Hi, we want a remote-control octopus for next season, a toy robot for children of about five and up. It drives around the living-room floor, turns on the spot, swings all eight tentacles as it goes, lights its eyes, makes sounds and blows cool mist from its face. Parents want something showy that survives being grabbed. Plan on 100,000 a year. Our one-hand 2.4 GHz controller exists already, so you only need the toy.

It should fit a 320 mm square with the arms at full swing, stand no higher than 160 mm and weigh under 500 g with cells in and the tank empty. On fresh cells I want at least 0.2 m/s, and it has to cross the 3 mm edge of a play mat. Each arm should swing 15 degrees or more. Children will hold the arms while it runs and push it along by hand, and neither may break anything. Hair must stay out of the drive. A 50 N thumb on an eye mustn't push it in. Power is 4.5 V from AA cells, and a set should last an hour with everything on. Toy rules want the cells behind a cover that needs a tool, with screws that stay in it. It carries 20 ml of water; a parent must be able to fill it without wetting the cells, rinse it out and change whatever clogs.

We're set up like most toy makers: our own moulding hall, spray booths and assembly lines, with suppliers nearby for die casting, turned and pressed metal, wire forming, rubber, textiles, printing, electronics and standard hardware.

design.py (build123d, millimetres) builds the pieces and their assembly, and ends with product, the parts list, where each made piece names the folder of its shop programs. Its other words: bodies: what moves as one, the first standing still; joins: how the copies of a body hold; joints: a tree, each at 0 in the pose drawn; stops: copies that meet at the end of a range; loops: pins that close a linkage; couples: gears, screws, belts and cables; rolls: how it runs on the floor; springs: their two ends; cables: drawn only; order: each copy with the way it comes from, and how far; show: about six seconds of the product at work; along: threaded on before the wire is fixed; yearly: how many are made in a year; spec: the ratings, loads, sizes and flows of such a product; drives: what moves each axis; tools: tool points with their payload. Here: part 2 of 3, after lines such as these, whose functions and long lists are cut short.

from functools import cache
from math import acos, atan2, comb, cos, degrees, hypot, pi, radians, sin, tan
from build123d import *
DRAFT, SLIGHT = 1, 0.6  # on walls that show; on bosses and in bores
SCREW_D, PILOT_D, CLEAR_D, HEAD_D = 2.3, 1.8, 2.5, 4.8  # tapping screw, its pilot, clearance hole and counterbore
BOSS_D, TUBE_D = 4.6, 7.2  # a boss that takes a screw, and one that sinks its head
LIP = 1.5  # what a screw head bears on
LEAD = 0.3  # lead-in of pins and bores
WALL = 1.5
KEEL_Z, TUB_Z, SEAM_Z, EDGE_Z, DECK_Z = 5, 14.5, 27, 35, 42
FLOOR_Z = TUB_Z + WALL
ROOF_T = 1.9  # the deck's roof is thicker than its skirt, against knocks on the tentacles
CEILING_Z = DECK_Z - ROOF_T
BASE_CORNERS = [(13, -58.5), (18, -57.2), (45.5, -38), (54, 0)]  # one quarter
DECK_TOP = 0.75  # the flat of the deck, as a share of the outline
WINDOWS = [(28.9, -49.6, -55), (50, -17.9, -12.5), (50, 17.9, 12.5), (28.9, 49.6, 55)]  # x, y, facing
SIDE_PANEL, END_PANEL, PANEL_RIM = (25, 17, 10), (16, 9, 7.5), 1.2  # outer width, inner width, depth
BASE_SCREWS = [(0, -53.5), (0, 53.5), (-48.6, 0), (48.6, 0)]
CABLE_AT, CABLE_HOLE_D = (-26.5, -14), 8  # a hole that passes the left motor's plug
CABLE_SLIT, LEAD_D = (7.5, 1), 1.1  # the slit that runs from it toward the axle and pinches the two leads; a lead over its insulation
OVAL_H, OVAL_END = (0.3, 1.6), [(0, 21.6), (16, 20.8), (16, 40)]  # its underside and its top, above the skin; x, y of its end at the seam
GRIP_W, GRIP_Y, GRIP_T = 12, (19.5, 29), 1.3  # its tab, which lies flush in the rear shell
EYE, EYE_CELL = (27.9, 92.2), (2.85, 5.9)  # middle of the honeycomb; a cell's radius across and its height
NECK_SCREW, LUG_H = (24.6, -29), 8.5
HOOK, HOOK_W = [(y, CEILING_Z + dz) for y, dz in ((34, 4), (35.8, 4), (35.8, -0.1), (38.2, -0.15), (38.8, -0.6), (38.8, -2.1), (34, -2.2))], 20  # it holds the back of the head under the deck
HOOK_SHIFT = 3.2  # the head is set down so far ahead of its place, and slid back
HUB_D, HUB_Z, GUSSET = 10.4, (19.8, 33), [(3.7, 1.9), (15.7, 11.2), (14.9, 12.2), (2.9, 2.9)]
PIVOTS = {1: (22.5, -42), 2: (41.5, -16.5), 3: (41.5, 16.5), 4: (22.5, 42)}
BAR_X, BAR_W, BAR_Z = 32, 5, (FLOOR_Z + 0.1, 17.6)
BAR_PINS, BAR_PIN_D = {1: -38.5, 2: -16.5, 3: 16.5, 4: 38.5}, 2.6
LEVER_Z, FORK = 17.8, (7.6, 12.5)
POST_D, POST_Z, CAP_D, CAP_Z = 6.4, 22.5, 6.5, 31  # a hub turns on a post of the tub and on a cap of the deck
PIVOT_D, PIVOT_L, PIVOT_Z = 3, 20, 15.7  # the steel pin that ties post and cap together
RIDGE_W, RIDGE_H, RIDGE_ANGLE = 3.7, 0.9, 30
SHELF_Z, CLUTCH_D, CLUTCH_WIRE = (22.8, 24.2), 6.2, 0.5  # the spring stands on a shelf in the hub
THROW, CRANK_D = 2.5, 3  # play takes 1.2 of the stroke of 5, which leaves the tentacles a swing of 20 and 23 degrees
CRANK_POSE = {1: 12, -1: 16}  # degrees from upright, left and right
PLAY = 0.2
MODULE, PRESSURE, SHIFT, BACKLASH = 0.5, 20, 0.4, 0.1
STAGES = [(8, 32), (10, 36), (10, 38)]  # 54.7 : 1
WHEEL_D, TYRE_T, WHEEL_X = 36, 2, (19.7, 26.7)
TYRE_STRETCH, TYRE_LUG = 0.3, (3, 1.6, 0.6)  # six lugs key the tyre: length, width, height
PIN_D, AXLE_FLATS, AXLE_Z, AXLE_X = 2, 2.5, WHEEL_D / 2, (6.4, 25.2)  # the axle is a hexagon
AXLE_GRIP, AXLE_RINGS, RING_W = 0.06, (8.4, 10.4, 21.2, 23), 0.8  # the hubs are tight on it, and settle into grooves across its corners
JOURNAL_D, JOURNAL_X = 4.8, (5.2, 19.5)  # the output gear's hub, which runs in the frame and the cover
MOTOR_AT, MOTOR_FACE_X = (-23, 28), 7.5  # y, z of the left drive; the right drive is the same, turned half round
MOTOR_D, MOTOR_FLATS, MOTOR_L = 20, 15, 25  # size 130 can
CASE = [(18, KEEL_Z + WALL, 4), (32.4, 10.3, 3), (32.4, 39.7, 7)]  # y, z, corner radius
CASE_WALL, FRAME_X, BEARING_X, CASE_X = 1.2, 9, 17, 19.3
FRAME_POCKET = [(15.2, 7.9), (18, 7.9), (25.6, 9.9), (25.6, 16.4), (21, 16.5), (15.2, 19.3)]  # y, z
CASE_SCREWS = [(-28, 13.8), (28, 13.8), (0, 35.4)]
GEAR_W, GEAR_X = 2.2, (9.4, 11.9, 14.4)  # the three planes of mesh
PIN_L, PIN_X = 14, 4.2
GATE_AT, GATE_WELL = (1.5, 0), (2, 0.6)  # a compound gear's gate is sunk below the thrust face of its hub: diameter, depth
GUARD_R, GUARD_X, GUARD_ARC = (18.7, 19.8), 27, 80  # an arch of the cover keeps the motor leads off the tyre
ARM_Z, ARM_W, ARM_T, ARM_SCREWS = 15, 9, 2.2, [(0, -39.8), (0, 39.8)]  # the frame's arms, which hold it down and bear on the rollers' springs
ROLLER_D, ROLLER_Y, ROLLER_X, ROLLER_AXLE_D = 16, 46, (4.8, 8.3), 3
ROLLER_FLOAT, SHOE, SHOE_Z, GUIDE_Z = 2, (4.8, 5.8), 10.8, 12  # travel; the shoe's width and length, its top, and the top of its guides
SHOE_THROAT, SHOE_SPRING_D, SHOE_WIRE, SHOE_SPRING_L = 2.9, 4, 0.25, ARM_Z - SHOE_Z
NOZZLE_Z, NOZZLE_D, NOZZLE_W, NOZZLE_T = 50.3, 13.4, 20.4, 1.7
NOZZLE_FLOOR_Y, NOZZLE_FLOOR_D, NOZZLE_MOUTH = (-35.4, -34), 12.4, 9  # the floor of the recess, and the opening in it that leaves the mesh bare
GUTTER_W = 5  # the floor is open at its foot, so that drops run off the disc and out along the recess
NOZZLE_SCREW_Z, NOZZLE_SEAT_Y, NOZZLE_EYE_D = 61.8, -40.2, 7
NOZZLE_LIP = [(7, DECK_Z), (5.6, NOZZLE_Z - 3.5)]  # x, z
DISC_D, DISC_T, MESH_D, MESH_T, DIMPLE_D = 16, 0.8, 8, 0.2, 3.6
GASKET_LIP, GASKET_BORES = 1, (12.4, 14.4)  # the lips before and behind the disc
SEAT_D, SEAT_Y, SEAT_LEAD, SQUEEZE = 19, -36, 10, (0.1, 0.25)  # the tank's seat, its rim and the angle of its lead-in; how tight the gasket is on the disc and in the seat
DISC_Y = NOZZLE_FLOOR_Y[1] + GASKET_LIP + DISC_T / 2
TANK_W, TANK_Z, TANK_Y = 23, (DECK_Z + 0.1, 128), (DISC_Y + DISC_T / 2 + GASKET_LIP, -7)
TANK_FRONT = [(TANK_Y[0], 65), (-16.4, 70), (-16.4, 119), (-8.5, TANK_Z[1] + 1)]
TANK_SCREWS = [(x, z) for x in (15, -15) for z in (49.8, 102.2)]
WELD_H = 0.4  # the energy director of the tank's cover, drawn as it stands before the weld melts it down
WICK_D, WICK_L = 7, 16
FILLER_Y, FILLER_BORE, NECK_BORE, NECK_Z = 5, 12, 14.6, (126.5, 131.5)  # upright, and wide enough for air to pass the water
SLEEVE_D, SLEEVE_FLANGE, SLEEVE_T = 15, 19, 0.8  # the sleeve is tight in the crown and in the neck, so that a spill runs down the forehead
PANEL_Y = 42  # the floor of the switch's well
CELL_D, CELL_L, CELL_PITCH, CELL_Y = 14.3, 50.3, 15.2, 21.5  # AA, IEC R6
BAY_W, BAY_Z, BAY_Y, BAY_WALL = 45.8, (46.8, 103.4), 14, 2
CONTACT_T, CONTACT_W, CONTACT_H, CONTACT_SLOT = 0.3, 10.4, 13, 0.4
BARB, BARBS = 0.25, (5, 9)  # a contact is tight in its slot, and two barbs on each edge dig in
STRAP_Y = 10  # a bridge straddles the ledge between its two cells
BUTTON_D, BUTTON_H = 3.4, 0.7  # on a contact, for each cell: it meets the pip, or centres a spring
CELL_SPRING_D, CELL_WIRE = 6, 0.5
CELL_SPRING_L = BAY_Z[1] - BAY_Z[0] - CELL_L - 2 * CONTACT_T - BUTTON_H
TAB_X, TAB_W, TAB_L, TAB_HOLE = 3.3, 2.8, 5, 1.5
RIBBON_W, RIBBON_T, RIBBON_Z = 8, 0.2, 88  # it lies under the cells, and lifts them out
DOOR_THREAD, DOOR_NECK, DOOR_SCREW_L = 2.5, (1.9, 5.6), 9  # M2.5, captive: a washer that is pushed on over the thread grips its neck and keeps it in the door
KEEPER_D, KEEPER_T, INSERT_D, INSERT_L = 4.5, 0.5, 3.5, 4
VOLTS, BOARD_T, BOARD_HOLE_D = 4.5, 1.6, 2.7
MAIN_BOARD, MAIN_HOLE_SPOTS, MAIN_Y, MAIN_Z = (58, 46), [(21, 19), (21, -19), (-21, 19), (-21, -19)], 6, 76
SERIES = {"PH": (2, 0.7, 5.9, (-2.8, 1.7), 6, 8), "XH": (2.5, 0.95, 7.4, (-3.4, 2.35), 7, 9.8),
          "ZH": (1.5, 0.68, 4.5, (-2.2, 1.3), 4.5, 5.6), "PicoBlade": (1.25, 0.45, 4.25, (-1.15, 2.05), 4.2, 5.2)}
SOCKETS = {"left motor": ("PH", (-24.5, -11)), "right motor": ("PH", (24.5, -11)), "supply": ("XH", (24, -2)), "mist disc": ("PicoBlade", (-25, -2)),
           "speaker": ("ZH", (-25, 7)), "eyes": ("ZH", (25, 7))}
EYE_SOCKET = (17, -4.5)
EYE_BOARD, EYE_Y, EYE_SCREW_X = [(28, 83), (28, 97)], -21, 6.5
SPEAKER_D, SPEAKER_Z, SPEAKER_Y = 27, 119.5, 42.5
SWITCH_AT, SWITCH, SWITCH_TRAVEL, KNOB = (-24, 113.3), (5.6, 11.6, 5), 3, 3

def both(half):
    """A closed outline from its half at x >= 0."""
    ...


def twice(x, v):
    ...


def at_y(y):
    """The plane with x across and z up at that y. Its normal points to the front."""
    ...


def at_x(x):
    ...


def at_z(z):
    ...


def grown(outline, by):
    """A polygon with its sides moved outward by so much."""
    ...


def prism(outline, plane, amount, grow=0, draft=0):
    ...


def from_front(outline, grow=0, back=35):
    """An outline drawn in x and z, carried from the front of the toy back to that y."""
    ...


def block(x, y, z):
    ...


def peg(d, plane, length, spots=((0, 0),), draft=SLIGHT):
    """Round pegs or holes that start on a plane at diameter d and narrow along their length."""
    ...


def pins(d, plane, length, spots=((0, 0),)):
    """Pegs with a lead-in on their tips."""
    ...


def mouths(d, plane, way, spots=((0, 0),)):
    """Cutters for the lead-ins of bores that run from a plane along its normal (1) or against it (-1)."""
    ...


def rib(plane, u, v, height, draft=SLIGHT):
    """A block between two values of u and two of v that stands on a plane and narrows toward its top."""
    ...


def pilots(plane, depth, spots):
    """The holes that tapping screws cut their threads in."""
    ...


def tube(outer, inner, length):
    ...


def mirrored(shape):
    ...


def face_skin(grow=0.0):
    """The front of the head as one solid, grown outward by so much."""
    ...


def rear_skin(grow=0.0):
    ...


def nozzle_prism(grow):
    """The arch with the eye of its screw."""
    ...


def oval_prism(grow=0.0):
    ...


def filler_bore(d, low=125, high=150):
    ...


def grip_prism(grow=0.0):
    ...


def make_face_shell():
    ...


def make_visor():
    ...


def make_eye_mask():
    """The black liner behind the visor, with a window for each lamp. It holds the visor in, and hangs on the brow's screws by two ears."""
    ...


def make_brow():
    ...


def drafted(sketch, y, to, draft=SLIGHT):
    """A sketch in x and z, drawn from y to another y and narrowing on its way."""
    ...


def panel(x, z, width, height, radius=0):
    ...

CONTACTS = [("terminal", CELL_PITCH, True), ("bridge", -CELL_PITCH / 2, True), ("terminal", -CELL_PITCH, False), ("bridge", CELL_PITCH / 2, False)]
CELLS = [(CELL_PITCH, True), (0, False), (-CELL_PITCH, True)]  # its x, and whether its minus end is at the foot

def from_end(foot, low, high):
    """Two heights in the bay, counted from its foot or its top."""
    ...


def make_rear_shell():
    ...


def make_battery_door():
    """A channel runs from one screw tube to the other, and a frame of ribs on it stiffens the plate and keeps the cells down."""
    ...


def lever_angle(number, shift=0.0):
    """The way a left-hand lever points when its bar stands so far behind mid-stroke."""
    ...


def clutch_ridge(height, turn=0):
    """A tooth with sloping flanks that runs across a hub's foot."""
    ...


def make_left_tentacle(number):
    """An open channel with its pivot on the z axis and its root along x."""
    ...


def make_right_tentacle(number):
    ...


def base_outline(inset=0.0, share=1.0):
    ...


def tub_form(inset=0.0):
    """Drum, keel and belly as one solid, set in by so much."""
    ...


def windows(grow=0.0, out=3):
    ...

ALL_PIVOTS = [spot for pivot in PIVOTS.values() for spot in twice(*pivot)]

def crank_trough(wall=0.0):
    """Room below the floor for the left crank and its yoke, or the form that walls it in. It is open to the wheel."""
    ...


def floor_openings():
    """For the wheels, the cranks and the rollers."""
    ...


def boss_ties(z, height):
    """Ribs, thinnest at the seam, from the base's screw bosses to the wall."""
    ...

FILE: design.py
@cache
def make_tub():
    keel_floor = KEEL_Z + WALL
    with BuildPart() as tub:
        add(tub_form())
        add([tub_form(WALL), windows()], mode=Mode.SUBTRACT)
        # posts of the levers and hubs, and guides of the slide bars
        add(peg(POST_D + 2.2, at_z(FLOOR_Z), LEVER_Z - FLOOR_Z, ALL_PIVOTS) + pins(POST_D, at_z(LEVER_Z), POST_Z - LEVER_Z, ALL_PIVOTS))
        add(peg(PIVOT_D + 0.2, at_z(POST_Z), PIVOT_Z - POST_Z, ALL_PIVOTS) + mouths(PIVOT_D + 0.2, at_z(POST_Z), -1, ALL_PIVOTS), mode=Mode.SUBTRACT)
        for x in (BAR_X - BAR_W / 2 - PLAY - 0.5, BAR_X + BAR_W / 2 + PLAY + 0.5):
            for y in (-21, 21):
                add(mirrored(block((x - 0.5, x + 0.5), (y - 4, y + 4), (FLOOR_Z, BAR_Z[1]))))
        # bosses of the gearbox, and guides of the rollers and their shoes
        add(peg(BOSS_D, at_z(ARM_Z), keel_floor - ARM_Z, ARM_SCREWS, -SLIGHT))
        for y in (-ROLLER_Y, ROLLER_Y):
            about = lambda half_x, half_y, draft: rib(at_z(keel_floor), (-half_x, half_x), (y - half_y, y + half_y), GUIDE_Z - keel_floor, draft)
            add(about(ROLLER_X[0] - 0.5, SHOE[1] / 2 + 1.4, SLIGHT) - [about((SHOE[0] + PLAY) / 2, (SHOE[1] + PLAY) / 2, -SLIGHT), about(ROLLER_X[0], (ROLLER_AXLE_D + PLAY) / 2, -SLIGHT)])
        # troughs that close the floor below the cranks
        add(mirrored(crank_trough(WALL)))
        # screw tubes
        for spot in BASE_SCREWS:
            foot = keel_floor if spot[1] else FLOOR_Z
            add(peg(TUBE_D - 0.2, at_z(SEAM_Z), foot - SEAM_Z, [spot], -SLIGHT))
        add(boss_ties(SEAM_Z, FLOOR_Z - 0.5 - SEAM_Z))
        add(peg(HEAD_D, at_z(SEAM_Z - 1 - LIP), -SEAM_Z, BASE_SCREWS, -SLIGHT) + peg(BOSS_D + 0.2, at_z(SEAM_Z), -1, BASE_SCREWS, 0) + peg(CLEAR_D, at_z(SEAM_Z), -4, BASE_SCREWS, 0), mode=Mode.SUBTRACT)
        # two more reach up to the deck, so that the head comes off while the base stays shut
        neck, top = twice(*NECK_SCREW), CEILING_Z
        add(peg(TUBE_D - 0.2, at_z(top), FLOOR_Z - top, neck, -SLIGHT))
        add(peg(HEAD_D, at_z(top - LIP), TUB_Z + LIP - top, neck, -SLIGHT) + peg(CLEAR_D, at_z(top), -LIP, neck, 0), mode=Mode.SUBTRACT)
        add(pilots(at_z(ARM_Z), -8.1, ARM_SCREWS) + floor_openings(), mode=Mode.SUBTRACT)
    return tub.part


def deck_form(inset=0.0):
    skirt, sink = (EDGE_Z - SEAM_Z) * tan(radians(DRAFT)), inset * (ROOF_T / WALL - 1)
    with BuildPart() as form:
        for z, share, more in ((SEAM_Z, 1, 0), (EDGE_Z - 0.65 * inset - sink, 1, skirt), (DECK_Z - inset - sink, DECK_TOP, skirt - 0.8 * inset)):
            with BuildSketch(at_z(z)):
                add(base_outline(inset + more, share))
        loft(ruled=True)
    return form.part


def deck_panel(x, y, facing, size):
    """A trapezoid frame on the slope of the deck, and the field inside it."""
    out = Vector(cos(radians(facing)), sin(radians(facing)))
    slope = (DECK_Z - EDGE_Z) / ((1 - DECK_TOP) * out.dot(Vector(x, y)))
    along, up = Vector(-out.Y, out.X), -out + Vector(0, 0, slope)
    outer, inner, depth = size

    def plate(inset, low, high):
        corners = [(-outer / 2 + inset * 1.3, 0.3 + inset * 0.4), (outer / 2 - inset * 1.3, 0.3 + inset * 0.4), (inner / 2 - inset * 0.7, depth - inset), (-inner / 2 + inset * 0.7, depth - inset)]
        return Solid.extrude(Face(Wire.make_polygon([Vector(x, y, EDGE_Z + low) + along * a + up * b for a, b in corners])), (0, 0, high - low))

    return plate(0, -0.6, 0.8) - plate(PANEL_RIM, 0.2, 2)


@cache
def make_deck():
    front = BASE_CORNERS[0][1]
    with BuildPart() as deck:
        add(deck_form())
        add([deck_form(WALL), windows()], mode=Mode.SUBTRACT)
        add([frame for window in WINDOWS for frame in mirrored(deck_panel(*window, SIDE_PANEL))] + [deck_panel(0, front, -90, END_PANEL), deck_panel(0, -front, 90, END_PANEL)])
        # caps over the pivots, and screw bosses
        bosses = peg(CAP_D, at_z(CAP_Z), 10, ALL_PIVOTS, -SLIGHT) + peg(BOSS_D, at_z(SEAM_Z - 1), 14, BASE_SCREWS, -SLIGHT) + boss_ties(SEAM_Z, EDGE_Z + 3 - SEAM_Z)
        add([boss - deck_roof() for boss in bosses])
        add([bore & deck_form(WALL + 0.1) for bore in peg(PIVOT_D + 0.25, at_z(CAP_Z), 10, ALL_PIVOTS)], mode=Mode.SUBTRACT)
        add(mouths(PIVOT_D + 0.25, at_z(CAP_Z), 1, ALL_PIVOTS) + pilots(at_z(SEAM_Z - 1), 10, BASE_SCREWS), mode=Mode.SUBTRACT)
        # openings for the head's screws and hook, the seat of the mist disc and the motor leads
        top = (CEILING_Z, DECK_Z)
        add([block((-7.3, 7.3), (SEAT_Y - 0.3 - HOOK_SHIFT, TANK_Y[0] + WALL + 0.5), top), *peg(CLEAR_D, at_z(DECK_Z), -ROOF_T, twice(*NECK_SCREW), 0),
             block((-HOOK_W / 2 - 0.1, HOOK_W / 2 + 0.1), (HOOK[0][0] - HOOK_SHIFT - PLAY, HOOK[1][0] + PLAY), top)], mode=Mode.SUBTRACT)
        with BuildSketch(at_z(DECK_Z)):
            with Locations(Location(), Rot(0, 0, 180)):
                with Locations(CABLE_AT):
                    Circle(CABLE_HOLE_D / 2)
                    Rectangle(CABLE_SLIT[1], CABLE_SLIT[0], align=(Align.CENTER, Align.MIN))
        extrude(amount=-ROOF_T, mode=Mode.SUBTRACT)
    return deck.part


@cache
def deck_roof():
    """All above the middle of the deck's wall."""
    return block((-70, 70), (-70, 70), (SEAM_Z + 1, 60)) - deck_form(WALL / 2)


# ================================================================ tentacle linkage
@cache
def make_root_lever():
    """Its ridge drives a tentacle, and its fork, along x, takes a pin of the slide bar."""
    with BuildPart() as lever:
        with BuildSketch(at_z(LEVER_Z)):
            Circle(HUB_D / 2)
            with Locations((FORK[1] / 2, 0)):
                RectangleRounded(FORK[1], BAR_PIN_D + PLAY + 2.8, 1.2)
            with Locations((FORK[0] + 4, 0)):
                SlotOverall(8, BAR_PIN_D + PLAY, mode=Mode.SUBTRACT)
        extrude(amount=HUB_Z[0] - LEVER_Z)
        add(clutch_ridge(RIDGE_H) & peg(HUB_D, at_z(LEVER_Z), 4, draft=0)[0])
        add(peg(POST_D + PLAY, at_z(LEVER_Z), 4, draft=0) + mouths(POST_D + PLAY, at_z(LEVER_Z), 1), mode=Mode.SUBTRACT)
    return lever.part


CLUTCH_L = CAP_Z - SHELF_Z[1]


@cache
def make_clutch_spring():
    return tube(CLUTCH_D, CLUTCH_D - 2 * CLUTCH_WIRE, CLUTCH_L)


YOKE_X, YOKE_Z = (WHEEL_X[1] + 0.5, BAR_X + 0.2), (AXLE_Z - THROW - 1, AXLE_Z + THROW + 1.5)


@cache
def make_slide_bar():
    with BuildPart() as bar:
        with BuildSketch(at_z(BAR_Z[0])):
            with Locations((BAR_X, 0)):
                SlotCenterToCenter(2 * BAR_PINS[4], BAR_W, rotation=90)
        extrude(amount=BAR_Z[1] - BAR_Z[0])
        add(pins(BAR_PIN_D, at_z(BAR_Z[1]), HUB_Z[0] - PLAY - BAR_Z[1], [(BAR_X, y) for y in BAR_PINS.values()]))
        # the yoke, in whose upright slot the crank pin runs
        half = (CRANK_D + PLAY) / 2
        add([block(YOKE_X, (-half - 1.6, half + 1.6), (BAR_Z[0], YOKE_Z[1])), block((YOKE_X[0], BAR_X - 1.4), (-half - 1.6, half + 1.6), (YOKE_Z[0], BAR_Z[0]))])
        add(block((0, BAR_X - 1.4), (-half, half), (0, 30)), mode=Mode.SUBTRACT)
    return bar.part


# ================================================================ gearbox and wheels
def centre_distance(stage):
    return MODULE * sum(STAGES[stage]) / 2


SECOND_AT = (-centre_distance(2), AXLE_Z)


def first_gear_place():
    """Above the line from the second gear to the motor, in mesh with both."""
    dy, dz = MOTOR_AT[0] - SECOND_AT[0], MOTOR_AT[1] - SECOND_AT[1]
    near, far, across = centre_distance(1), centre_distance(0), hypot(dy, dz)
    way = atan2(dz, dy) - acos((near**2 + across**2 - far**2) / (2 * near * across))
    return SECOND_AT[0] + near * cos(way), SECOND_AT[1] + near * sin(way)


FIRST_AT = first_gear_place()
SHAFTS = [MOTOR_AT, FIRST_AT, SECOND_AT, (0, AXLE_Z)]


def gear_phases(axle):
    """How far each shaft is turned, from the motor to the axle, for its teeth to be in mesh."""
    phases = [axle]
    for (small, large), a, b in reversed(list(zip(STAGES, SHAFTS, SHAFTS[1:]))):
        line = degrees(atan2(a[1] - b[1], a[0] - b[0]))
        phases.insert(0, (line + 180 - 180 / small - (phases[0] - line) * large / small) % 360)
    return phases


def teeth(count):
    """Involute teeth, the first on x. Pinions are shifted out and their wheels in; the teeth are long, to stay in mesh when play parts the shafts by 0.25."""
    shift, addendum, dedendum = (SHIFT, 0.9, 1.4) if count < 17 else (-SHIFT, 1.2, 1.15)
    pitch = MODULE * count / 2
    base, root, tip = pitch * cos(radians(PRESSURE)), pitch + MODULE * (shift - dedendum), pitch + MODULE * (shift + addendum)
    involute = lambda r: tan(acos(base / r)) - acos(base / r)
    half = lambda r: (MODULE * (pi / 2 + 2 * shift * tan(radians(PRESSURE))) - BACKLASH / 2) / (2 * pitch) + involute(pitch) - involute(max(r, base))
    start = max(root, base)
    radii = (start, (start + tip) / 2, tip)
    point = lambda r, k, side: (r * cos(2 * pi * k / count + side * half(r)), r * sin(2 * pi * k / count + side * half(r)))
    edges = []
    for k in range(count):
        edges += [Edge.make_three_point_arc(*(point(r, k, side) for r in radii)) for side in (-1, 1)]
        edges += [Edge.make_line(point(tip, k, -1), point(tip, k, 1)), Edge.make_line(point(root, k, 1), point(root, k + 1, -1))]
        if start > root:
            edges += [Edge.make_line(point(root, k, side), point(start, k, side)) for side in (-1, 1)]
    return Face(Wire(edges))


GEAR_END = (FRAME_X + PLAY, BEARING_X - PLAY)
RUNNING_BORE = PIN_D + PLAY
PRESS_BORE = PIN_D - 0.02  # the knurl carries the torque; a stretch of 1 % keeps the pinion's hoop stress to 25 MPa


def gear(rings, hub_d, ends, bore):
    """Its axis is z, which counts from the middle of the gearbox. Rings: teeth, from, to."""
    with BuildPart() as part:
        add(peg(hub_d, at_z(ends[0]), ends[1] - ends[0], draft=0))
        for count, low, high in rings:
            with BuildSketch(at_z(low)):
                add(teeth(count))
            extrude(amount=high - low, dir=(0, 0, 1))
        if bore:
            add(peg(bore, at_z(0), CASE_X, draft=0), mode=Mode.SUBTRACT)
    return part.part


def axle_seat(start, end):
    """A hexagon bore, tight on the axle, with its lead-in at the start."""
    with BuildPart() as seat:
        with BuildSketch(at_z(start)):
            RegularPolygon((AXLE_FLATS - AXLE_GRIP) / 2, 6, major_radius=False)
        extrude(amount=end - start)
        add(mouths(AXLE_FLATS, at_z(start), 1 if end > start else -1))
    return seat.part


PINION_X = (FRAME_X + 0.3, FRAME_X + 4.3)


@cache
def make_pinion():
    return gear([(STAGES[0][0], *PINION_X)], 2.8, PINION_X, PRESS_BORE)


def gate_well(grow=0.0):
    return peg(GATE_WELL[0] + 2 * grow, at_z(GEAR_END[0]), GATE_WELL[1] + grow, [GATE_AT], 10)


def compound_gear(stage):
    """The wheel of one stage and the pinion of the next."""
    face, step = GEAR_X[stage], GEAR_X[stage] + GEAR_W
    with BuildPart() as part:
        add(gear([(STAGES[stage][1], face, step), (STAGES[stage + 1][0], step, GEAR_END[1])], 3.9, GEAR_END, RUNNING_BORE))
        add(gate_well(), mode=Mode.SUBTRACT)
    return part.part


@cache
def make_first_gear():
    return compound_gear(0)


@cache
def make_second_gear():
    return compound_gear(1)


@cache
def make_output_gear():
    web = GEAR_X[2] + GEAR_W
    with BuildPart() as part:
        add(gear([(STAGES[2][1], GEAR_X[2], web)], JOURNAL_D + 2, (web, GEAR_END[1]), None))
        add(pins(JOURNAL_D, at_z(GEAR_X[2]), JOURNAL_X[0] - GEAR_X[2]) + pins(JOURNAL_D, at_z(web), JOURNAL_X[1] - web))
        add(axle_seat(JOURNAL_X[1], AXLE_X[0]), mode=Mode.SUBTRACT)
    return part.part


def case_outline(inset=0.0):
    corners = grown(both([(y, z) for y, z, _ in CASE]), -inset)
    radii = [r - inset for _, _, r in CASE]
    with BuildSketch() as sketch:
        Polygon(*corners, align=None)
        for corner, radius in zip(corners, radii + radii[::-1]):
            fillet(sketch.vertices().sort_by_distance(corner)[0], radius)
    return sketch.sketch


def motor_outline(grow=0.0, at=(0, 0)):
    with BuildSketch() as sketch:
        with Locations(at):
            Circle(MOTOR_D / 2 + grow)
            Rectangle(MOTOR_FLATS + 2 * grow, 30, mode=Mode.INTERSECT)
    return sketch.sketch


def frame_half():
    """The side of the frame at x > 0, less the motor pockets."""
    with BuildPart() as half:
        with BuildSketch(at_x(0)):
            add(case_outline(-0.08))
        extrude(amount=FRAME_X, taper=SLIGHT)
        with BuildSketch(at_x(FRAME_X)):
            with Locations((0, 23.1)):
                RectangleRounded(27.6, 30.6, 1)
            for way in (-1, 1):
                Polygon(*[(way * y, z) for y, z in FRAME_POCKET][::way], align=None)
            with Locations(*twice(29.9, 17.3)):
                Circle(1.1)
        extrude(amount=CASE_WALL / 2 - FRAME_X, taper=SLIGHT, mode=Mode.SUBTRACT)
        add(peg(BOSS_D, at_x(FRAME_X), -FRAME_X, [FIRST_AT, SECOND_AT, CASE_SCREWS[2]], -SLIGHT) + peg(JOURNAL_D + 2.8, at_x(FRAME_X), -FRAME_X, SHAFTS[3:], -SLIGHT)
            + pins(4, at_x(FRAME_X), 1, CASE_SCREWS))
        add(rib(at_x(0), (-1.2, 1.2), (CASE_SCREWS[2][1], CASE[2][1] - 0.5), FRAME_X))
        with BuildSketch(at_x(0)):
            for way in (-1, 1):
                root, tip = CASE[1][0] - 0.5, ROLLER_Y + SHOE_SPRING_D / 2 + 0.8
                arm = [(root, ARM_Z), (tip, ARM_Z), (tip, ARM_Z + ARM_T), (root, ARM_Z + ARM_T)]
                Polygon(*[(way * y, z) for y, z in arm][::way], align=None)
        extrude(amount=ARM_W / 2, taper=SLIGHT)
        add(peg(PIN_D + 0.12, at_x(FRAME_X), PIN_X - 0.1 - FRAME_X, SHAFTS[1:3]) + pilots(at_x(FRAME_X + 1), -8.5, CASE_SCREWS), mode=Mode.SUBTRACT)
        add(peg(JOURNAL_D + 0.1, at_x(FRAME_X), JOURNAL_X[0] - 0.1 - FRAME_X, SHAFTS[3:]) + peg(3.4, at_x(FRAME_X), 0.7 - FRAME_X, SHAFTS[3:]), mode=Mode.SUBTRACT)
        add(mouths(PIN_D + 0.12, at_x(FRAME_X), -1, SHAFTS[1:3]) + mouths(JOURNAL_D + 0.1, at_x(FRAME_X), -1, SHAFTS[3:]), mode=Mode.SUBTRACT)
    return half.part


def motor_pocket(grow=0.1, past=0.0):
    """For the left drive's motor, which goes in from the right."""
    with BuildPart() as pocket:
        with BuildSketch(at_x(MOTOR_FACE_X + past)):
            add(motor_outline(grow, MOTOR_AT))
        extrude(amount=-MOTOR_FACE_X - FRAME_X - 1 - past, taper=-SLIGHT)
    return pocket.part


def half_turn(shape):
    return [shape, shape.rotate(Axis.Z, 180)]


@cache
def make_gear_frame():
    with BuildPart() as frame:
        add(half_turn(frame_half()))
        add(half_turn(motor_pocket() + peg(6.2, at_x(0), FRAME_X, [MOTOR_AT], 0)), mode=Mode.SUBTRACT)
        add(peg(CLEAR_D, at_z(ARM_Z), 3, ARM_SCREWS, 0), mode=Mode.SUBTRACT)
    return frame.part


def cover_form(inset=0.0):
    with BuildPart() as form:
        with BuildSketch(at_x(FRAME_X)):
            add(case_outline(inset))
        extrude(amount=CASE_X - FRAME_X - inset, taper=SLIGHT)
    return form.part


MOTOR_TAB_Z = 7  # above and below the shaft


@cache
def make_gear_cover():
    """It closes one drive's gears, and holds the tail of the other drive's motor."""
    tail_y, tail_z = -MOTOR_AT[0], MOTOR_AT[1]
    with BuildPart() as cover:
        add(cover_form())
        add(cover_form(CASE_WALL), mode=Mode.SUBTRACT)
        add(peg(TUBE_D - 0.2, at_x(FRAME_X), CASE_X - FRAME_X - 0.5, CASE_SCREWS, -SLIGHT) + peg(BOSS_D, at_x(BEARING_X), 1.5, SHAFTS[1:3], 0) + peg(JOURNAL_D + 2.8, at_x(BEARING_X), 1.5, SHAFTS[3:], 0)
            + peg(12.4, at_x(MOTOR_L - MOTOR_FACE_X + 0.05), 1, [(tail_y, tail_z)], 0))
        add(peg(HEAD_D, at_x(FRAME_X + 1 + LIP), 10, CASE_SCREWS, -SLIGHT) + peg(4.2, at_x(FRAME_X), 1, CASE_SCREWS, 0) + peg(CLEAR_D, at_x(FRAME_X), 4, CASE_SCREWS, 0), mode=Mode.SUBTRACT)
        add(peg(PIN_D + 0.05, at_x(BEARING_X), PIN_X + PIN_L + 0.1 - BEARING_X, SHAFTS[1:3], 0) + peg(JOURNAL_D + PLAY, at_x(BEARING_X), 3, SHAFTS[3:], 0), mode=Mode.SUBTRACT)
        add(mouths(PIN_D + 0.05, at_x(BEARING_X), 1, SHAFTS[1:3]) + mouths(JOURNAL_D + PLAY, at_x(BEARING_X), 1, SHAFTS[3:]), mode=Mode.SUBTRACT)
        with BuildSketch(at_x(BEARING_X)):
            with Locations((tail_y, tail_z)):
                Circle(5.1)
                Rectangle(3.4, 2 * MOTOR_TAB_Z + 2)
        extrude(amount=3, mode=Mode.SUBTRACT)
        with BuildPart(mode=Mode.PRIVATE) as guard:
            (inner, outer), lean = GUARD_R, (GUARD_X - CASE_X) * tan(radians(SLIGHT))
            with BuildSketch(at_z(AXLE_Z)):
                Polygon((CASE_X, inner - lean), (GUARD_X, inner), (GUARD_X, outer - lean), (CASE_X, outer), align=None)
            revolve(axis=Axis((0, 0, AXLE_Z), (1, 0, 0)), revolution_arc=GUARD_ARC)
            add(rib(at_x(CASE_X), (outer * cos(radians(GUARD_ARC)), outer + 1), (AXLE_Z + 0.1, AXLE_Z + outer + 1), GUARD_X - CASE_X), mode=Mode.INTERSECT)
        add(guard.part)
    return cover.part


AXLE_CORNERS = AXLE_FLATS / cos(radians(30))


@cache
def make_axle():
    with BuildPart() as axle:
        add(peg(AXLE_CORNERS + 0.1, at_z(AXLE_X[0]), AXLE_X[1] - AXLE_X[0], draft=0))
        chamfer(axle.edges().filter_by(GeomType.CIRCLE), LEAD + 0.1)
        with BuildSketch():
            RegularPolygon(AXLE_FLATS / 2, 6, major_radius=False)
        extrude(amount=AXLE_X[1], mode=Mode.INTERSECT)
        add([tube(AXLE_CORNERS + 1, AXLE_FLATS + 0.05, RING_W).moved(Pos(0, 0, x)) for x in AXLE_RINGS], mode=Mode.SUBTRACT)
    return axle.part


RIM_R, WEB_T, RIM_X = WHEEL_D / 2 - TYRE_T, 1.4, sum(WHEEL_X) / 2


def tyre_lugs(grow=0.0):
    length, width, height = (size + grow for size in TYRE_LUG)
    lug = block((RIM_R - 0.6, RIM_R + height), (-length / 2, length / 2), (RIM_X - width / 2, RIM_X + width / 2))
    return [lug.rotate(Axis.Z, 60 * k) for k in range(6)]


@cache
def make_wheel():
    """Its axis is z. The crank pin stands on its outer face, on y."""
    inner, outer = WHEEL_X
    with BuildPart() as wheel:
        with BuildSketch(Plane.XZ):
            Polygon((0, inner), (3, inner), (3.1, outer - WEB_T), (RIM_R - 1.4, outer - WEB_T), (RIM_R - 1.3, inner), (RIM_R - 0.45, inner), (RIM_R - 0.05, inner + 0.4),
                    (RIM_R, RIM_X), (RIM_R - 0.05, outer), (0, outer), align=None)
        revolve(axis=Axis.Z)
        add(tyre_lugs())
        with BuildSketch(at_z(outer - WEB_T)):
            with PolarLocations(RIM_R / 2 + 0.4, 6):
                Rectangle(RIM_R - 3, 1)
        extrude(amount=-2.8)
        add(pins(CRANK_D, at_z(outer), 3.5, [(0, THROW)]))
        add(axle_seat(inner, AXLE_X[1]), mode=Mode.SUBTRACT)
    return wheel.part


@cache
def make_tyre():
    low, high = WHEEL_X[0] + 0.3, WHEEL_X[1] - 0.3
    with BuildPart() as tyre:
        with BuildSketch(at_z(low)):
            Circle(WHEEL_D / 2)
            Circle(RIM_R - TYRE_STRETCH, mode=Mode.SUBTRACT)
        extrude(amount=high - low)
        fillet(tyre.edges().filter_by(GeomType.CIRCLE).group_by(SortBy.RADIUS)[-1], 0.8)
        add(tyre_lugs(0.1), mode=Mode.SUBTRACT)
    return tyre.part


@cache
def make_roller():
    """Two discs on one axle, along x."""
    inner, outer = ROLLER_X
    half = [(outer + 0.1, 0), (outer - 0.1, ROLLER_D / 2), (inner + 0.25, ROLLER_D / 2), (inner, ROLLER_AXLE_D / 2)]
    with BuildPart() as roller:
        with BuildSketch():
            Polygon(*both(half), align=None)
        revolve(axis=Axis.X)
        fillet(roller.edges().filter_by(GeomType.CIRCLE).group_by(SortBy.RADIUS)[-1], 1.2)
    return roller.part


@cache
def make_roller_shoe():
    """It clips over a roller's axle, which runs along x at z = 0. Its legs stand on the keel, and its peg holds the spring and ends the travel."""
    width, length = SHOE
    top, foot, bore = SHOE_Z - ROLLER_D / 2, KEEL_Z + WALL - ROLLER_D / 2, ROLLER_AXLE_D + PLAY
    with BuildPart() as shoe:
        with BuildSketch(at_x(0)):
            Polygon(*both([(length / 2, foot), (length / 2, top)]), align=None)
            Circle(bore / 2, mode=Mode.SUBTRACT)
            Polygon(*both([(bore / 2, foot), (SHOE_THROAT / 2, foot + 0.6), (SHOE_THROAT / 2, 0)]), align=None, mode=Mode.SUBTRACT)
        extrude(amount=width / 2, both=True)
        add(pins(SHOE_SPRING_D - 2 * SHOE_WIRE - 0.1, at_z(top), SHOE_SPRING_L - ROLLER_FLOAT))
    return shoe.part


@cache
def make_roller_spring():
    return tube(SHOE_SPRING_D, SHOE_SPRING_D - 2 * SHOE_WIRE, SHOE_SPRING_L)


@cache
def make_motor_can():
    """Size 130: the shaft stands along z from the front face."""
    with BuildPart() as can:
        with BuildSketch():
            add(motor_outline())
        extrude(amount=-MOTOR_L)
        add(peg(6, at_z(0), 1.6, draft=0) + peg(10, at_z(-MOTOR_L), -2, draft=0))
        add([block((-0.9, 0.9), (y - 0.15, y + 0.15), (-MOTOR_L - 4, -MOTOR_L)) for y in (-MOTOR_TAB_Z, MOTOR_TAB_Z)])
        add(peg(PIN_D + 0.06, at_z(2), -MOTOR_L - 3, draft=0) + peg(13, at_z(-2), 5 - MOTOR_L, draft=0), mode=Mode.SUBTRACT)
    return can.part


@cache
def make_motor_rotor():
    with BuildPart() as rotor:
        add(peg(PIN_D, at_z(9.5), -MOTOR_L - 10.3, draft=0) + peg(12.4, at_z(-2.1), 5.2 - MOTOR_L, draft=0))
        with BuildSketch(at_z(2.4)):  # the knurl that grips the pinion
            with PolarLocations(PIN_D / 2 + 0.05, 10):
                RegularPolygon(0.15, 4)
        extrude(amount=6, mode=Mode.SUBTRACT)
    return rotor.part


@cache
def make_dowel(d, length):
    """ISO 2338."""
    with BuildPart() as pin:
        add(peg(d, at_z(0), length, draft=0))
        chamfer(pin.edges().filter_by(GeomType.CIRCLE), d / 10)
    return pin.part


# ================================================================ mist unit
MIST_AXIS, NOZZLE_SCREW = [(0, NOZZLE_Z)], [(0, NOZZLE_SCREW_Z)]
EYE_SCREWS = twice(EYE_SCREW_X, EYE[1])
LEAD_ANGLE, LEAD_NOTCH = 135, 2  # the disc's leads leave it up and to the right, over the gasket
LEAD_WAY = at_y(NOZZLE_FLOOR_Y[1]).location * Pos(0, NOZZLE_Z) * Rot(0, 0, LEAD_ANGLE)


def lead_notch(depth):
    return LEAD_WAY * block((0, SEAT_D), (-LEAD_NOTCH / 2, LEAD_NOTCH / 2), (0, depth))


def nozzle_recess():
    floor, mouth = NOZZLE_FLOOR_Y[0], NOZZLE_SEAT_Y - 1.8
    return peg(NOZZLE_FLOOR_D, at_y(floor), 10, MIST_AXIS, -degrees(atan2((NOZZLE_D - NOZZLE_FLOOR_D) / 2, floor - mouth)))[0]


@cache
def make_nozzle():
    """It goes in from the front and keeps the disc's gasket in the tank's seat. With its one screw out, disc, wick and spring can be drawn."""
    front, back = NOZZLE_FLOOR_Y
    with BuildPart() as nozzle:
        add(nozzle_prism(0) & face_skin(0.5))
        add(from_front(both(NOZZLE_LIP), back=-38) & face_skin(1.1))
        add([face_skin(0.5 - NOZZLE_T), block((-20, 20), (-50, 0), (30, DECK_Z + 0.1))], mode=Mode.SUBTRACT)
        # the tubes of the recess and of the screw
        tubes = peg(NOZZLE_FLOOR_D + 2.8, at_y(back), 10, MIST_AXIS, -2.5) + peg(BOSS_D + 0.6, at_y(SEAT_Y), 6, NOZZLE_SCREW, -SLIGHT) + peg(NOZZLE_EYE_D - 0.4, at_y(NOZZLE_SEAT_Y + 1), 4, NOZZLE_SCREW, -SLIGHT)
        add([one & face_skin(-0.2) for one in tubes])
        add([nozzle_recess(), lead_notch(0.7), *peg(NOZZLE_MOUTH, at_y(back), 2, MIST_AXIS)], mode=Mode.SUBTRACT)
        add(peg(NOZZLE_FLOOR_D, at_y(back), back - front, MIST_AXIS, 0)[0] & block((-GUTTER_W / 2, GUTTER_W / 2), NOZZLE_FLOOR_Y, (DECK_Z, NOZZLE_Z)), mode=Mode.SUBTRACT)
        add(peg(HEAD_D, at_y(NOZZLE_SEAT_Y), 6, NOZZLE_SCREW, -DRAFT) + peg(CLEAR_D, at_y(SEAT_Y), 6, NOZZLE_SCREW), mode=Mode.SUBTRACT)
    return nozzle.part


def tank_outline(inset=0.0):
    return panel(0, sum(TANK_Z) / 2, TANK_W - 2 * inset, TANK_Z[1] - TANK_Z[0] - 2 * inset, 3 - inset)


def tank_form(inset=0.0):
    side = [(TANK_Y[0], 30), *TANK_FRONT, (0, TANK_Z[1] + 8), (10, TANK_Z[1] + 8), (10, 30)]
    return drafted(tank_outline(inset), TANK_Y[1], TANK_Y[0] - 1) & prism(side, at_x(-TANK_W), 2 * TANK_W, -inset)


WICK_Y = DISC_Y + DISC_T / 2  # where the wick lies on the mesh
COLUMN_Y = TANK_FRONT[1][0]

@cache
def make_tank():
    front, back = TANK_Y
    with BuildPart() as tank:
        add(tank_form())
        add(peg(SEAT_D + 2.8, at_y(front + WALL), front + WALL - SEAT_Y, MIST_AXIS, DRAFT))
        add(tank_form(WALL), mode=Mode.SUBTRACT)
        # four ears for the rear shell's bosses, and the bosses of the nozzle and the eye board
        with BuildSketch(at_y(back)):
            with Locations(*((0, z) for x, z in TANK_SCREWS if x > 0)):
                SlotCenterToCenter(2 * TANK_SCREWS[0][0], 5.6)
            add(tank_outline(WALL / 2), mode=Mode.SUBTRACT)
            with Locations(*TANK_SCREWS):
                Circle(CLEAR_D / 2, mode=Mode.SUBTRACT)
        extrude(amount=2)
        add(peg(BOSS_D, at_y(front), front - SEAT_Y, NOZZLE_SCREW) + peg(BOSS_D - 0.6, at_y(front + 1), -2.2, NOZZLE_SCREW))
        add(peg(BOSS_D, at_y(COLUMN_Y), COLUMN_Y - EYE_Y - BOARD_T, EYE_SCREWS) + peg(BOSS_D, at_y(COLUMN_Y + 1), -2.8, EYE_SCREWS))
        # the guide of the wick, slit to let the water in
        add(peg(WICK_D + 2.8, at_y(front + WALL), -15, MIST_AXIS))
        add(drafted(panel(0, NOZZLE_Z, 2.4, WICK_D + 3.4), front + WALL, back, -SLIGHT), mode=Mode.SUBTRACT)
        add(peg(WICK_D + 0.1, at_y(front), -18, MIST_AXIS, -SLIGHT) + mouths(WICK_D + 0.1, at_y(front), -1, MIST_AXIS), mode=Mode.SUBTRACT)
        add(peg(SEAT_D, at_y(front), front - NOZZLE_FLOOR_Y[1], MIST_AXIS, 0) + peg(SEAT_D, at_y(NOZZLE_FLOOR_Y[1]), NOZZLE_FLOOR_Y[1] - SEAT_Y, MIST_AXIS, -SEAT_LEAD), mode=Mode.SUBTRACT)
        add(pilots(at_y(SEAT_Y), -6, NOZZLE_SCREW) + pilots(at_y(EYE_Y + BOARD_T), -5.6, EYE_SCREWS), mode=Mode.SUBTRACT)
        add(lead_notch(NOZZLE_FLOOR_Y[1] - SEAT_Y), mode=Mode.SUBTRACT)
    return tank.part


def tank_hood(inset=0.0):
    """The bulge of the cover that carries the neck. Its floor slopes, so that it drains."""
    plate, end = TANK_Y[1] + WELD_H, FILLER_Y + NECK_BORE / 2 + 2.3
    side = [(plate - 5, 109), (end, 114), (end, 140), (plate - 5, 140)]
    return drafted(panel(0, NECK_Z[0] - 20, TANK_W - 3 - 2 * inset, 40 - 2 * inset, 2 - inset), plate, end + 1) & prism(side, at_x(-TANK_W), 2 * TANK_W, -inset)


def neck_bore():
    return peg(NECK_BORE, at_z(NECK_Z[1]), NECK_Z[0] - NECK_Z[1] - 3, [(0, FILLER_Y)])


@cache
def make_tank_cover():
    back = TANK_Y[1] + WELD_H
    with BuildPart() as cover:
        with BuildSketch(at_y(back)):
            add(tank_outline())
        extrude(amount=-WALL)
        add([tank_hood(), *peg(NECK_BORE + 2.8, at_z(NECK_Z[1]), NECK_Z[0] - NECK_Z[1] - 0.6, [(0, FILLER_Y)], -SLIGHT)])
        add(tank_hood(WALL), mode=Mode.SUBTRACT)
        with BuildSketch(at_y(back)):
            add(tank_outline(WALL + 0.1))
            add(tank_outline(WALL + 1.3), mode=Mode.SUBTRACT)
            with Locations((0, TANK_Z[1])):
                Rectangle(TANK_W, 18, mode=Mode.SUBTRACT)
        extrude(amount=1.5)
        add(drafted(tank_outline(0.4), back, TANK_Y[1], 30) - drafted(tank_outline(1.1), back, TANK_Y[1], -30))
        add(neck_bore() + mouths(NECK_BORE, at_z(NECK_Z[1]), -1, [(0, FILLER_Y)]), mode=Mode.SUBTRACT)
        add(pins(3.8, at_y(back), 2.5, MIST_AXIS))  # seat of the wick's spring
    return cover.part


@cache
def make_gasket():
    """A ring that is stretched over the disc's edge and squeezed by a fifth in the tank's seat. z = 0 is the middle of the disc, and the dry side is +z."""
    (front, back), edge, outer = (d / 2 for d in GASKET_BORES), DISC_D / 2 - SQUEEZE[0], SEAT_D / 2 + SQUEEZE[1]
    face, lip, clear = DISC_T / 2, DISC_T / 2 + GASKET_LIP, SEAT_D / 2 - 0.3
    with BuildPart() as gasket:
        with BuildSketch(Plane.XZ):
            Polygon((edge, face), (front, face), (front, lip), (clear, lip), (outer, face), (outer, -face), (clear, -lip), (back + 0.3, -lip), (back, -face), (edge, -face), align=None)
        revolve(axis=Axis.Z)
        add(block((clear - 1.1, clear - 0.2), (-1.5, 1.5), (lip, lip + 3.4)))  # to pull it by
    return gasket.part


@cache
def make_mist_disc():
    """A steel mesh with a dimple, on a piezo ring. The dry side is +z."""
    with BuildPart() as disc:
        Cylinder(DISC_D / 2, DISC_T)
        add(peg(MESH_D, at_z(MESH_T - DISC_T / 2), 1, draft=0), mode=Mode.SUBTRACT)
        add(peg(DIMPLE_D, at_z(MESH_T - DISC_T / 2), 0.4, draft=60))
    return disc.part


SPRING_D, SPRING_WIRE, SPRING_L = 5, 0.3, TANK_Y[1] + WELD_H - WICK_Y - WICK_L


@cache
def make_wick_spring():
    return tube(SPRING_D, SPRING_D - 2 * SPRING_WIRE, SPRING_L)


@cache
def make_filler_sleeve():
    """It is pushed through the crown into the tank's neck, and its barb catches under that. Its flange follows the crown."""
    bore, outer, ceiling = FILLER_BORE / 2, SLEEVE_D / 2, NECK_Z[0] - WALL - 0.2
    with BuildPart() as sleeve:
        add(filler_bore(SLEEVE_FLANGE) - face_skin(OVAL_H[0] - SLEEVE_T - 0.05))
        with BuildSketch(Plane.XZ.offset(-FILLER_Y)):
            Polygon((0, 150), (0, ceiling - 1.6), (outer - 0.6, ceiling - 1.6), (outer + 0.3, ceiling - 0.4), (outer + 0.3, ceiling), (outer, ceiling), (outer, 150), align=None)
        revolve(axis=Axis((0, FILLER_Y, 0), (0, 0, 1)))
        add(face_skin(OVAL_H[0] - 0.05), mode=Mode.INTERSECT)
        add(filler_bore(2 * bore, ceiling - 2), mode=Mode.SUBTRACT)
    return sleeve.part


PLUG_Z = NECK_Z[1] + 0.5  # the end of the filler plug's stem


@cache
def make_filler_plug():
    """The oval of the crown. Its stem is tight in the sleeve, and a groove along the stem lets air in as the mist leaves."""
    under, top = OVAL_H
    spot, stem = [(0, FILLER_Y)], FILLER_BORE + 0.3
    with BuildPart() as plug:
        add((oval_prism() - prism(both(OVAL_END), at_z(120), 45)) & face_skin(top))
        add(face_skin(under), mode=Mode.SUBTRACT)
        # tab, stem and groove
        add((grip_prism() & rear_skin()) - rear_skin(-GRIP_T))
        with BuildPart(mode=Mode.PRIVATE) as spigot:
            add(peg(stem, at_z(PLUG_Z), 14, spot, -SLIGHT))
            chamfer(spigot.edges().sort_by(Axis.Z)[0], 0.6)
            add(peg(stem - 2.4, at_z(PLUG_Z), 14, spot) + [block((-0.5, 0.5), (FILLER_Y + stem / 2 - 0.5, FILLER_Y + stem), (PLUG_Z, 150))], mode=Mode.SUBTRACT)
        add(spigot.part & face_skin(under + 0.4))
    return plug.part


# ================================================================ electrics
def contact_outline(cells):
    """The flat of a contact for one cell or two: x across, y out of the bay."""
    half = (CONTACT_W + CELL_PITCH * (cells - 1)) / 2
    barbs = [corner for y in BARBS for corner in ((half, y - 2), (half + BARB, y), (half, y + 0.3))]
    middle, width, end = (TAB_X, TAB_W, -TAB_L) if cells == 1 else (0, CELL_PITCH - CONTACT_W, STRAP_Y)  # a solder tab, or a notch
    return [(middle + side * width / 2, y) for side, y in ((-1, 0), (-1, end), (1, end), (1, 0))] + both([(half, 0), *barbs, (half, CONTACT_H - 1.5), (half - 1.5, CONTACT_H)])


def contact_buttons(cells):
    return [(CELL_PITCH * (k - (cells - 1) / 2), CELL_Y - BAY_Y) for k in range(cells)]


def contact_holes(cells):
    return [(TAB_X, 1.8 - TAB_L)] if cells == 1 else [(CELL_PITCH / 2, 2.4)]


@cache
def make_contact(cells):
    """A barbed plate with an embossed button for each cell."""
    foot = BUTTON_D + 2 * BUTTON_H
    with BuildPart() as contact:
        with BuildSketch():
            Polygon(*contact_outline(cells), align=None)
            with Locations(*contact_holes(cells)):
                Circle(TAB_HOLE / 2, mode=Mode.SUBTRACT)
        extrude(amount=CONTACT_T)
        add(peg(foot, at_z(CONTACT_T), BUTTON_H, contact_buttons(cells), 45))
        add(peg(foot, at_z(0), BUTTON_H, contact_buttons(cells), 45), mode=Mode.SUBTRACT)
    return contact.part


@cache
def make_cell_spring():
    return tube(CELL_SPRING_D, CELL_SPRING_D - 2 * CELL_WIRE, CELL_SPRING_L)


@cache
def make_ribbon():
    """It is glued to the bay's floor at one end, runs under the cells and up the far wall, and its tail is folded along that wall."""
    wall, low, high, fold = BAY_W / 2, RIBBON_Z - RIBBON_W / 2, RIBBON_Z + RIBBON_W / 2, CELL_Y + CELL_D / 2 + 1.5
    with BuildPart() as ribbon:
        add(block((1 - wall, wall), (BAY_Y, BAY_Y + RIBBON_T), (low, high)))
        with BuildSketch(at_x(wall)):
            Polygon((BAY_Y, low), (fold, low), (fold + RIBBON_W, high), (fold + RIBBON_W, BAY_Z[1] - 1), (fold, BAY_Z[1] - 1), (fold, high), (BAY_Y, high), align=None)
        extrude(amount=-RIBBON_T)
    return ribbon.part


@cache
def make_cell():
    """AA, IEC R6."""
    with BuildPart() as cell:
        add(peg(CELL_D, at_z(0), CELL_L - 1.2, draft=0))
        chamfer(cell.edges().filter_by(GeomType.CIRCLE), 0.4)
        add(peg(5.1, at_z(CELL_L - 1.2), 1.2, draft=0))
    return cell.part


MAIN_SEATS = {name: (series, Pos(*at, BOARD_T) * Rot(0, 0, 90)) for name, (series, at) in SOCKETS.items()}
EYE_SEAT = ("ZH", Pos(*EYE_SOCKET) * Rot(180, 0, 0))


def poles(series):
    return twice(SERIES[series][0] / 2, 0)


def socket_room(series, wall=0.0):
    _, _, length, (low, high), height, _ = SERIES[series]
    return (wall - length / 2, length / 2 - wall), (low + wall, high - wall), (2 * wall, height)


@cache
def make_socket(series):
    _, pin, _, (_, high), height, _ = SERIES[series]
    with BuildPart() as socket:
        add(block(*socket_room(series)))
        add([block(*socket_room(series, 0.5)), block((-0.6, 0.6), (high - 0.7, high), (2, height))], mode=Mode.SUBTRACT)
        add(peg(pin, at_z(-3), height + 1.4, poles(series), 0))
    return socket.part


@cache
def make_plug(series):
    pitch, pin, _, (_, high), height, top = SERIES[series]
    with BuildPart() as plug:
        add([block(*socket_room(series, 0.5)), block(*socket_room(series)[:2], (height, top)), block((-0.5, 0.5), (high - 0.7, high), (2.4, height))])
        add(peg(pin, at_z(0), height - 1.4, poles(series), 0) + peg(min(pitch - 0.3, 1.4), at_z(top), -1.5, poles(series), 0), mode=Mode.SUBTRACT)
    return plug.part


def board(outline, holes, seats):
    with BuildPart() as part:
        with BuildSketch():
            Polygon(*outline, align=None)
            with Locations(*holes):
                Circle(BOARD_HOLE_D / 2, mode=Mode.SUBTRACT)
            for series, seat in seats:
                with Locations(*(tuple((seat * Pos(*pole)).position)[:2] for pole in poles(series))):
                    Circle(SERIES[series][1] / 2 + 0.025, mode=Mode.SUBTRACT)
        extrude(amount=BOARD_T, dir=(0, 0, 1))
    return part.part


MAIN_OUTLINE = both([(MAIN_BOARD[0] / 2, -MAIN_BOARD[1] / 2), (MAIN_BOARD[0] / 2, MAIN_BOARD[1] / 2)])
EYE_Z = EYE[1]
EYE_OUTLINE, EYE_HOLES = [(x, z - EYE_Z) for x, z in both(EYE_BOARD)], twice(EYE_SCREW_X, 0)


def make_main_board():
    return board(MAIN_OUTLINE, MAIN_HOLE_SPOTS, MAIN_SEATS.values())


def make_eye_board():
    return board(EYE_OUTLINE, EYE_HOLES, [EYE_SEAT])


@cache
def make_speaker():
    """Its cone looks along +z."""
    with BuildPart() as speaker:
        with BuildSketch(Plane.XZ):
            Polygon((0, -0.8), (4, -1.6), (SPEAKER_D / 2 - 1.5, -0.3), (SPEAKER_D / 2 - 1.5, 0), (SPEAKER_D / 2, 0), (SPEAKER_D / 2, -2.2), (7, -3.4), (7, -5.5), (0, -5.5), align=None)
        revolve(axis=Axis.Z)
        add([block((x - 1, x + 1), (-11.5, -8.5), (-3.6, -2)) for x in (-3, 3)])  # solder pads
    return speaker.part


SLIDER = (KNOB + 0.6, KNOB + 2, 1.5)


@cache
def make_switch_body():
    """Its face is z = 0, and it slides along y."""
    width, length, depth = SWITCH
    with BuildPart() as body:
        Box(width, length, depth, align=(Align.CENTER, Align.CENTER, Align.MAX))
        add([block((-0.6, 0.6), (y - 0.2, y + 0.2), (-depth - 3, -depth)) for y in (-3, 0, 3)])
        with Locations((0, 0, -0.4)):
            Box(SLIDER[0] + 0.1, SLIDER[1] + SWITCH_TRAVEL, SLIDER[2] + 0.1, align=(Align.CENTER, Align.CENTER, Align.MAX), mode=Mode.SUBTRACT)
        Box(KNOB + 0.1, KNOB + SWITCH_TRAVEL + 0.1, 1, mode=Mode.SUBTRACT)
    return body.part


@cache
def make_switch_slider():
    with BuildPart() as slider:
        with Locations((0, 0, -0.45)):
            Box(*SLIDER, align=(Align.CENTER, Align.CENTER, Align.MAX))
            Box(KNOB, KNOB, 7.5, align=(Align.CENTER, Align.CENTER, Align.MIN))
    return slider.part


@cache
def make_screw(length, washer=0):
    """Pan-head tapping screw with a cross recess."""
    with BuildPart() as screw:
        with BuildSketch(Plane.XZ):
            Polygon((0, -length), (0.25, -length), (SCREW_D / 2, 1.8 - length), (SCREW_D / 2, 0), (2.2, 0), (2.2, 1.1), (1.45, 1.9), (0, 1.9), align=None)
        revolve(axis=Axis.Z)
        if washer:
            add(peg(washer, at_z(0), 0.6, draft=0))
        with BuildSketch(at_z(1.9)):
            Rectangle(2.4, 0.5)
            Rectangle(0.5, 2.4)
        extrude(amount=-1.1, mode=Mode.SUBTRACT)
    return screw.part


@cache
def make_insert():
    """Brass, set by heat."""
    with BuildPart() as insert:
        with BuildSketch():
            Circle(INSERT_D / 2)
            Circle(DOOR_THREAD / 2, mode=Mode.SUBTRACT)
        extrude(amount=-INSERT_L)
    return insert.part


@cache
def make_door_screw():
    """Captive pan-head screw with a cross recess: M2.5 below a neck."""
    neck, length = DOOR_NECK
    with BuildPart() as screw:
        with BuildSketch(Plane.XZ):
            Polygon((0, -DOOR_SCREW_L), (DOOR_THREAD / 2 - 0.3, -DOOR_SCREW_L), (DOOR_THREAD / 2, 0.3 - DOOR_SCREW_L), (DOOR_THREAD / 2, -length), (neck / 2, -length), (neck / 2, 0),
                    (2.5, 0), (2.5, 1.2), (1.6, 2.1), (0, 2.1), align=None)
        revolve(axis=Axis.Z)
        with BuildSketch(at_z(2.1)):
            Rectangle(2.8, 0.6)
            Rectangle(0.6, 2.8)
        extrude(amount=-1.3, mode=Mode.SUBTRACT)
    return screw.part


# ================================================================ where the pieces stand
SIDES = {1: "left", -1: "right"}
TURN = {1: Location(), -1: Rot(0, 0, 180)}  # carries the left drive over to the right


def bar_shift(side):
    """How far behind mid-stroke a slide bar stands."""
    return side * THROW * sin(radians(CRANK_POSE[side]))


def swing(number, shift):
    return lever_angle(number, shift) - lever_angle(number)


def pivot_place(side, number, heading):
    x, y = PIVOTS[number]
    return Pos(side * x, y) * Rot(0, 0, side * heading)


def tentacle_place(side, number):
    return pivot_place(side, number, WINDOWS[number - 1][2] + swing(number, bar_shift(side)))


def lever_place(side, number):
    return pivot_place(side, number, lever_angle(number, bar_shift(side))) * TURN[side]


def on_shaft(side, at, turn=0.0, x=0.0):
    return TURN[side] * Location(Plane((x, *at), (0, 1, 0), (1, 0, 0))) * Rot(0, 0, turn)


def facing(way, x, y, z):
    """A place whose z axis points to the front (-1) or the rear (1), and whose y axis points up."""
    return Location(Plane((x, y, z), (-way, 0, 0), (0, way, 0)))


def upside_down(x, y, z):
    return Pos(x, y, z) * Rot(180, 0, 0)


def contact_place(x, foot):
    return Pos(x, BAY_Y, BAY_Z[0]) if foot else Pos(x, BAY_Y, BAY_Z[1]) * Rot(0, 180, 0)


def spring_place(x, foot):
    return Pos(x, CELL_Y, from_end(foot, CONTACT_T, CONTACT_T + CELL_SPRING_L)[0])


def cell_place(x, foot):
    minus = from_end(foot, *[CONTACT_T + CELL_SPRING_L] * 2)[0]
    return Pos(x, CELL_Y, minus) if foot else upside_down(x, CELL_Y, minus)


PIVOT_SPOTS = [(side * x, y) for side in SIDES for x, y in PIVOTS.values()]
PHASES = {side: gear_phases(-CRANK_POSE[side]) for side in SIDES}
SWITCH_PLACE = facing(1, SWITCH_AT[0], PANEL_Y - WALL, SWITCH_AT[1])
MAIN_PLACE, EYE_PLACE = facing(-1, 0, MAIN_Y, MAIN_Z), facing(-1, 0, EYE_Y + BOARD_T, EYE_Z)
SEATS = {**{name: (series, MAIN_PLACE * seat) for name, (series, seat) in MAIN_SEATS.items()}, "lamps": (EYE_SEAT[0], EYE_PLACE * EYE_SEAT[1])}
SEATS_OF = {series: [seat for kind, seat in SEATS.values() if kind == series] for series in SERIES}

if __name__ == "__main__":
    assembly = Compound(children=[
        Location() * make_tub(),  # Tub-1
        Location() * make_deck(),  # Deck-1
        Location() * make_face_shell(),  # Face shell-1
        Location() * make_rear_shell(),  # Rear shell-1
        Location() * make_battery_door(),  # Battery door-1
        Location() * make_visor(),  # Visor-1
        Location() * make_eye_mask(),  # Eye mask-1
        Location() * make_brow(),  # Brow-1
        Location() * make_nozzle(),  # Nozzle-1
        tentacle_place(1, 1) * make_left_tentacle(1),  # Left front tentacle-1
        tentacle_place(1, 2) * make_left_tentacle(2),  # Left second tentacle-1
        tentacle_place(1, 3) * make_left_tentacle(3),  # Left third tentacle-1
        tentacle_place(1, 4) * make_left_tentacle(4),  # Left rear tentacle-1
        tentacle_place(-1, 1) * make_right_tentacle(1),  # Right front tentacle-1
        tentacle_place(-1, 2) * make_right_tentacle(2),  # Right second tentacle-1
        tentacle_place(-1, 3) * make_right_tentacle(3),  # Right third tentacle-1
        tentacle_place(-1, 4) * make_right_tentacle(4),  # Right rear tentacle-1
        *[lever_place(side, number) * make_root_lever() for side in SIDES for number in PIVOTS],  # Root lever
        *[Pos(*at, PIVOT_Z) * make_dowel(PIVOT_D, PIVOT_L) for at in PIVOT_SPOTS],  # Pivot pin
        *[Pos(*at, SHELF_Z[1]) * make_clutch_spring() for at in PIVOT_SPOTS],  # Clutch spring
        *[Pos(0, bar_shift(side)) * TURN[side] * make_slide_bar() for side in SIDES],  # Slide bar
        Location() * make_gear_frame(),  # Gear frame-1
        *[TURN[side] * make_gear_cover() for side in SIDES],  # Gear cover
        *[on_shaft(side, MOTOR_AT, x=MOTOR_FACE_X) * make_motor_can() for side in SIDES],  # Motor can
        *[on_shaft(side, MOTOR_AT, x=MOTOR_FACE_X) * make_motor_rotor() for side in SIDES],  # Motor rotor
        *[on_shaft(side, SHAFTS[0], PHASES[side][0]) * make_pinion() for side in SIDES],  # Pinion
        *[on_shaft(side, SHAFTS[1], PHASES[side][1]) * make_first_gear() for side in SIDES],  # First gear
        *[on_shaft(side, SHAFTS[2], PHASES[side][2]) * make_second_gear() for side in SIDES],  # Second gear
        *[on_shaft(side, SHAFTS[3], -CRANK_POSE[side]) * make_output_gear() for side in SIDES],  # Output gear
        *[on_shaft(side, at, x=PIN_X) * make_dowel(PIN_D, PIN_L) for side in SIDES for at in SHAFTS[1:3]],  # Gear pin
        *[on_shaft(side, SHAFTS[3], -CRANK_POSE[side]) * make_axle() for side in SIDES],  # Axle
        *[on_shaft(side, SHAFTS[3], -CRANK_POSE[side]) * make_wheel() for side in SIDES],  # Wheel
        *[on_shaft(side, SHAFTS[3], -CRANK_POSE[side]) * make_tyre() for side in SIDES],  # Tyre
        *[Pos(0, y, ROLLER_D / 2) * make_roller() for y in (-ROLLER_Y, ROLLER_Y)],  # Roller
        *[Pos(0, y, ROLLER_D / 2) * make_roller_shoe() for y in (-ROLLER_Y, ROLLER_Y)],  # Roller shoe
        *[Pos(0, y, SHOE_Z) * make_roller_spring() for y in (-ROLLER_Y, ROLLER_Y)],  # Roller spring
        Location() * make_tank(),  # Tank-1
        Location() * make_tank_cover(),  # Tank cover-1
        facing(-1, 0, DISC_Y, NOZZLE_Z) * make_gasket(),  # Gasket-1
        facing(-1, 0, DISC_Y, NOZZLE_Z) * make_mist_disc(),  # Mist disc-1
        facing(1, 0, WICK_Y, NOZZLE_Z) * tube(WICK_D, 0, WICK_L),  # Wick-1
        facing(1, 0, WICK_Y + WICK_L, NOZZLE_Z) * make_wick_spring(),  # Wick spring-1
        Location() * make_filler_sleeve(),  # Filler sleeve-1
        Location() * make_filler_plug(),  # Filler plug-1
        *[contact_place(x, foot) * make_contact(1) for kind, x, foot in CONTACTS if kind == "terminal"],  # Terminal contact
        *[contact_place(x, foot) * make_contact(2) for kind, x, foot in CONTACTS if kind == "bridge"],  # Bridge contact
        *[spring_place(*cell) * make_cell_spring() for cell in CELLS],  # Cell spring
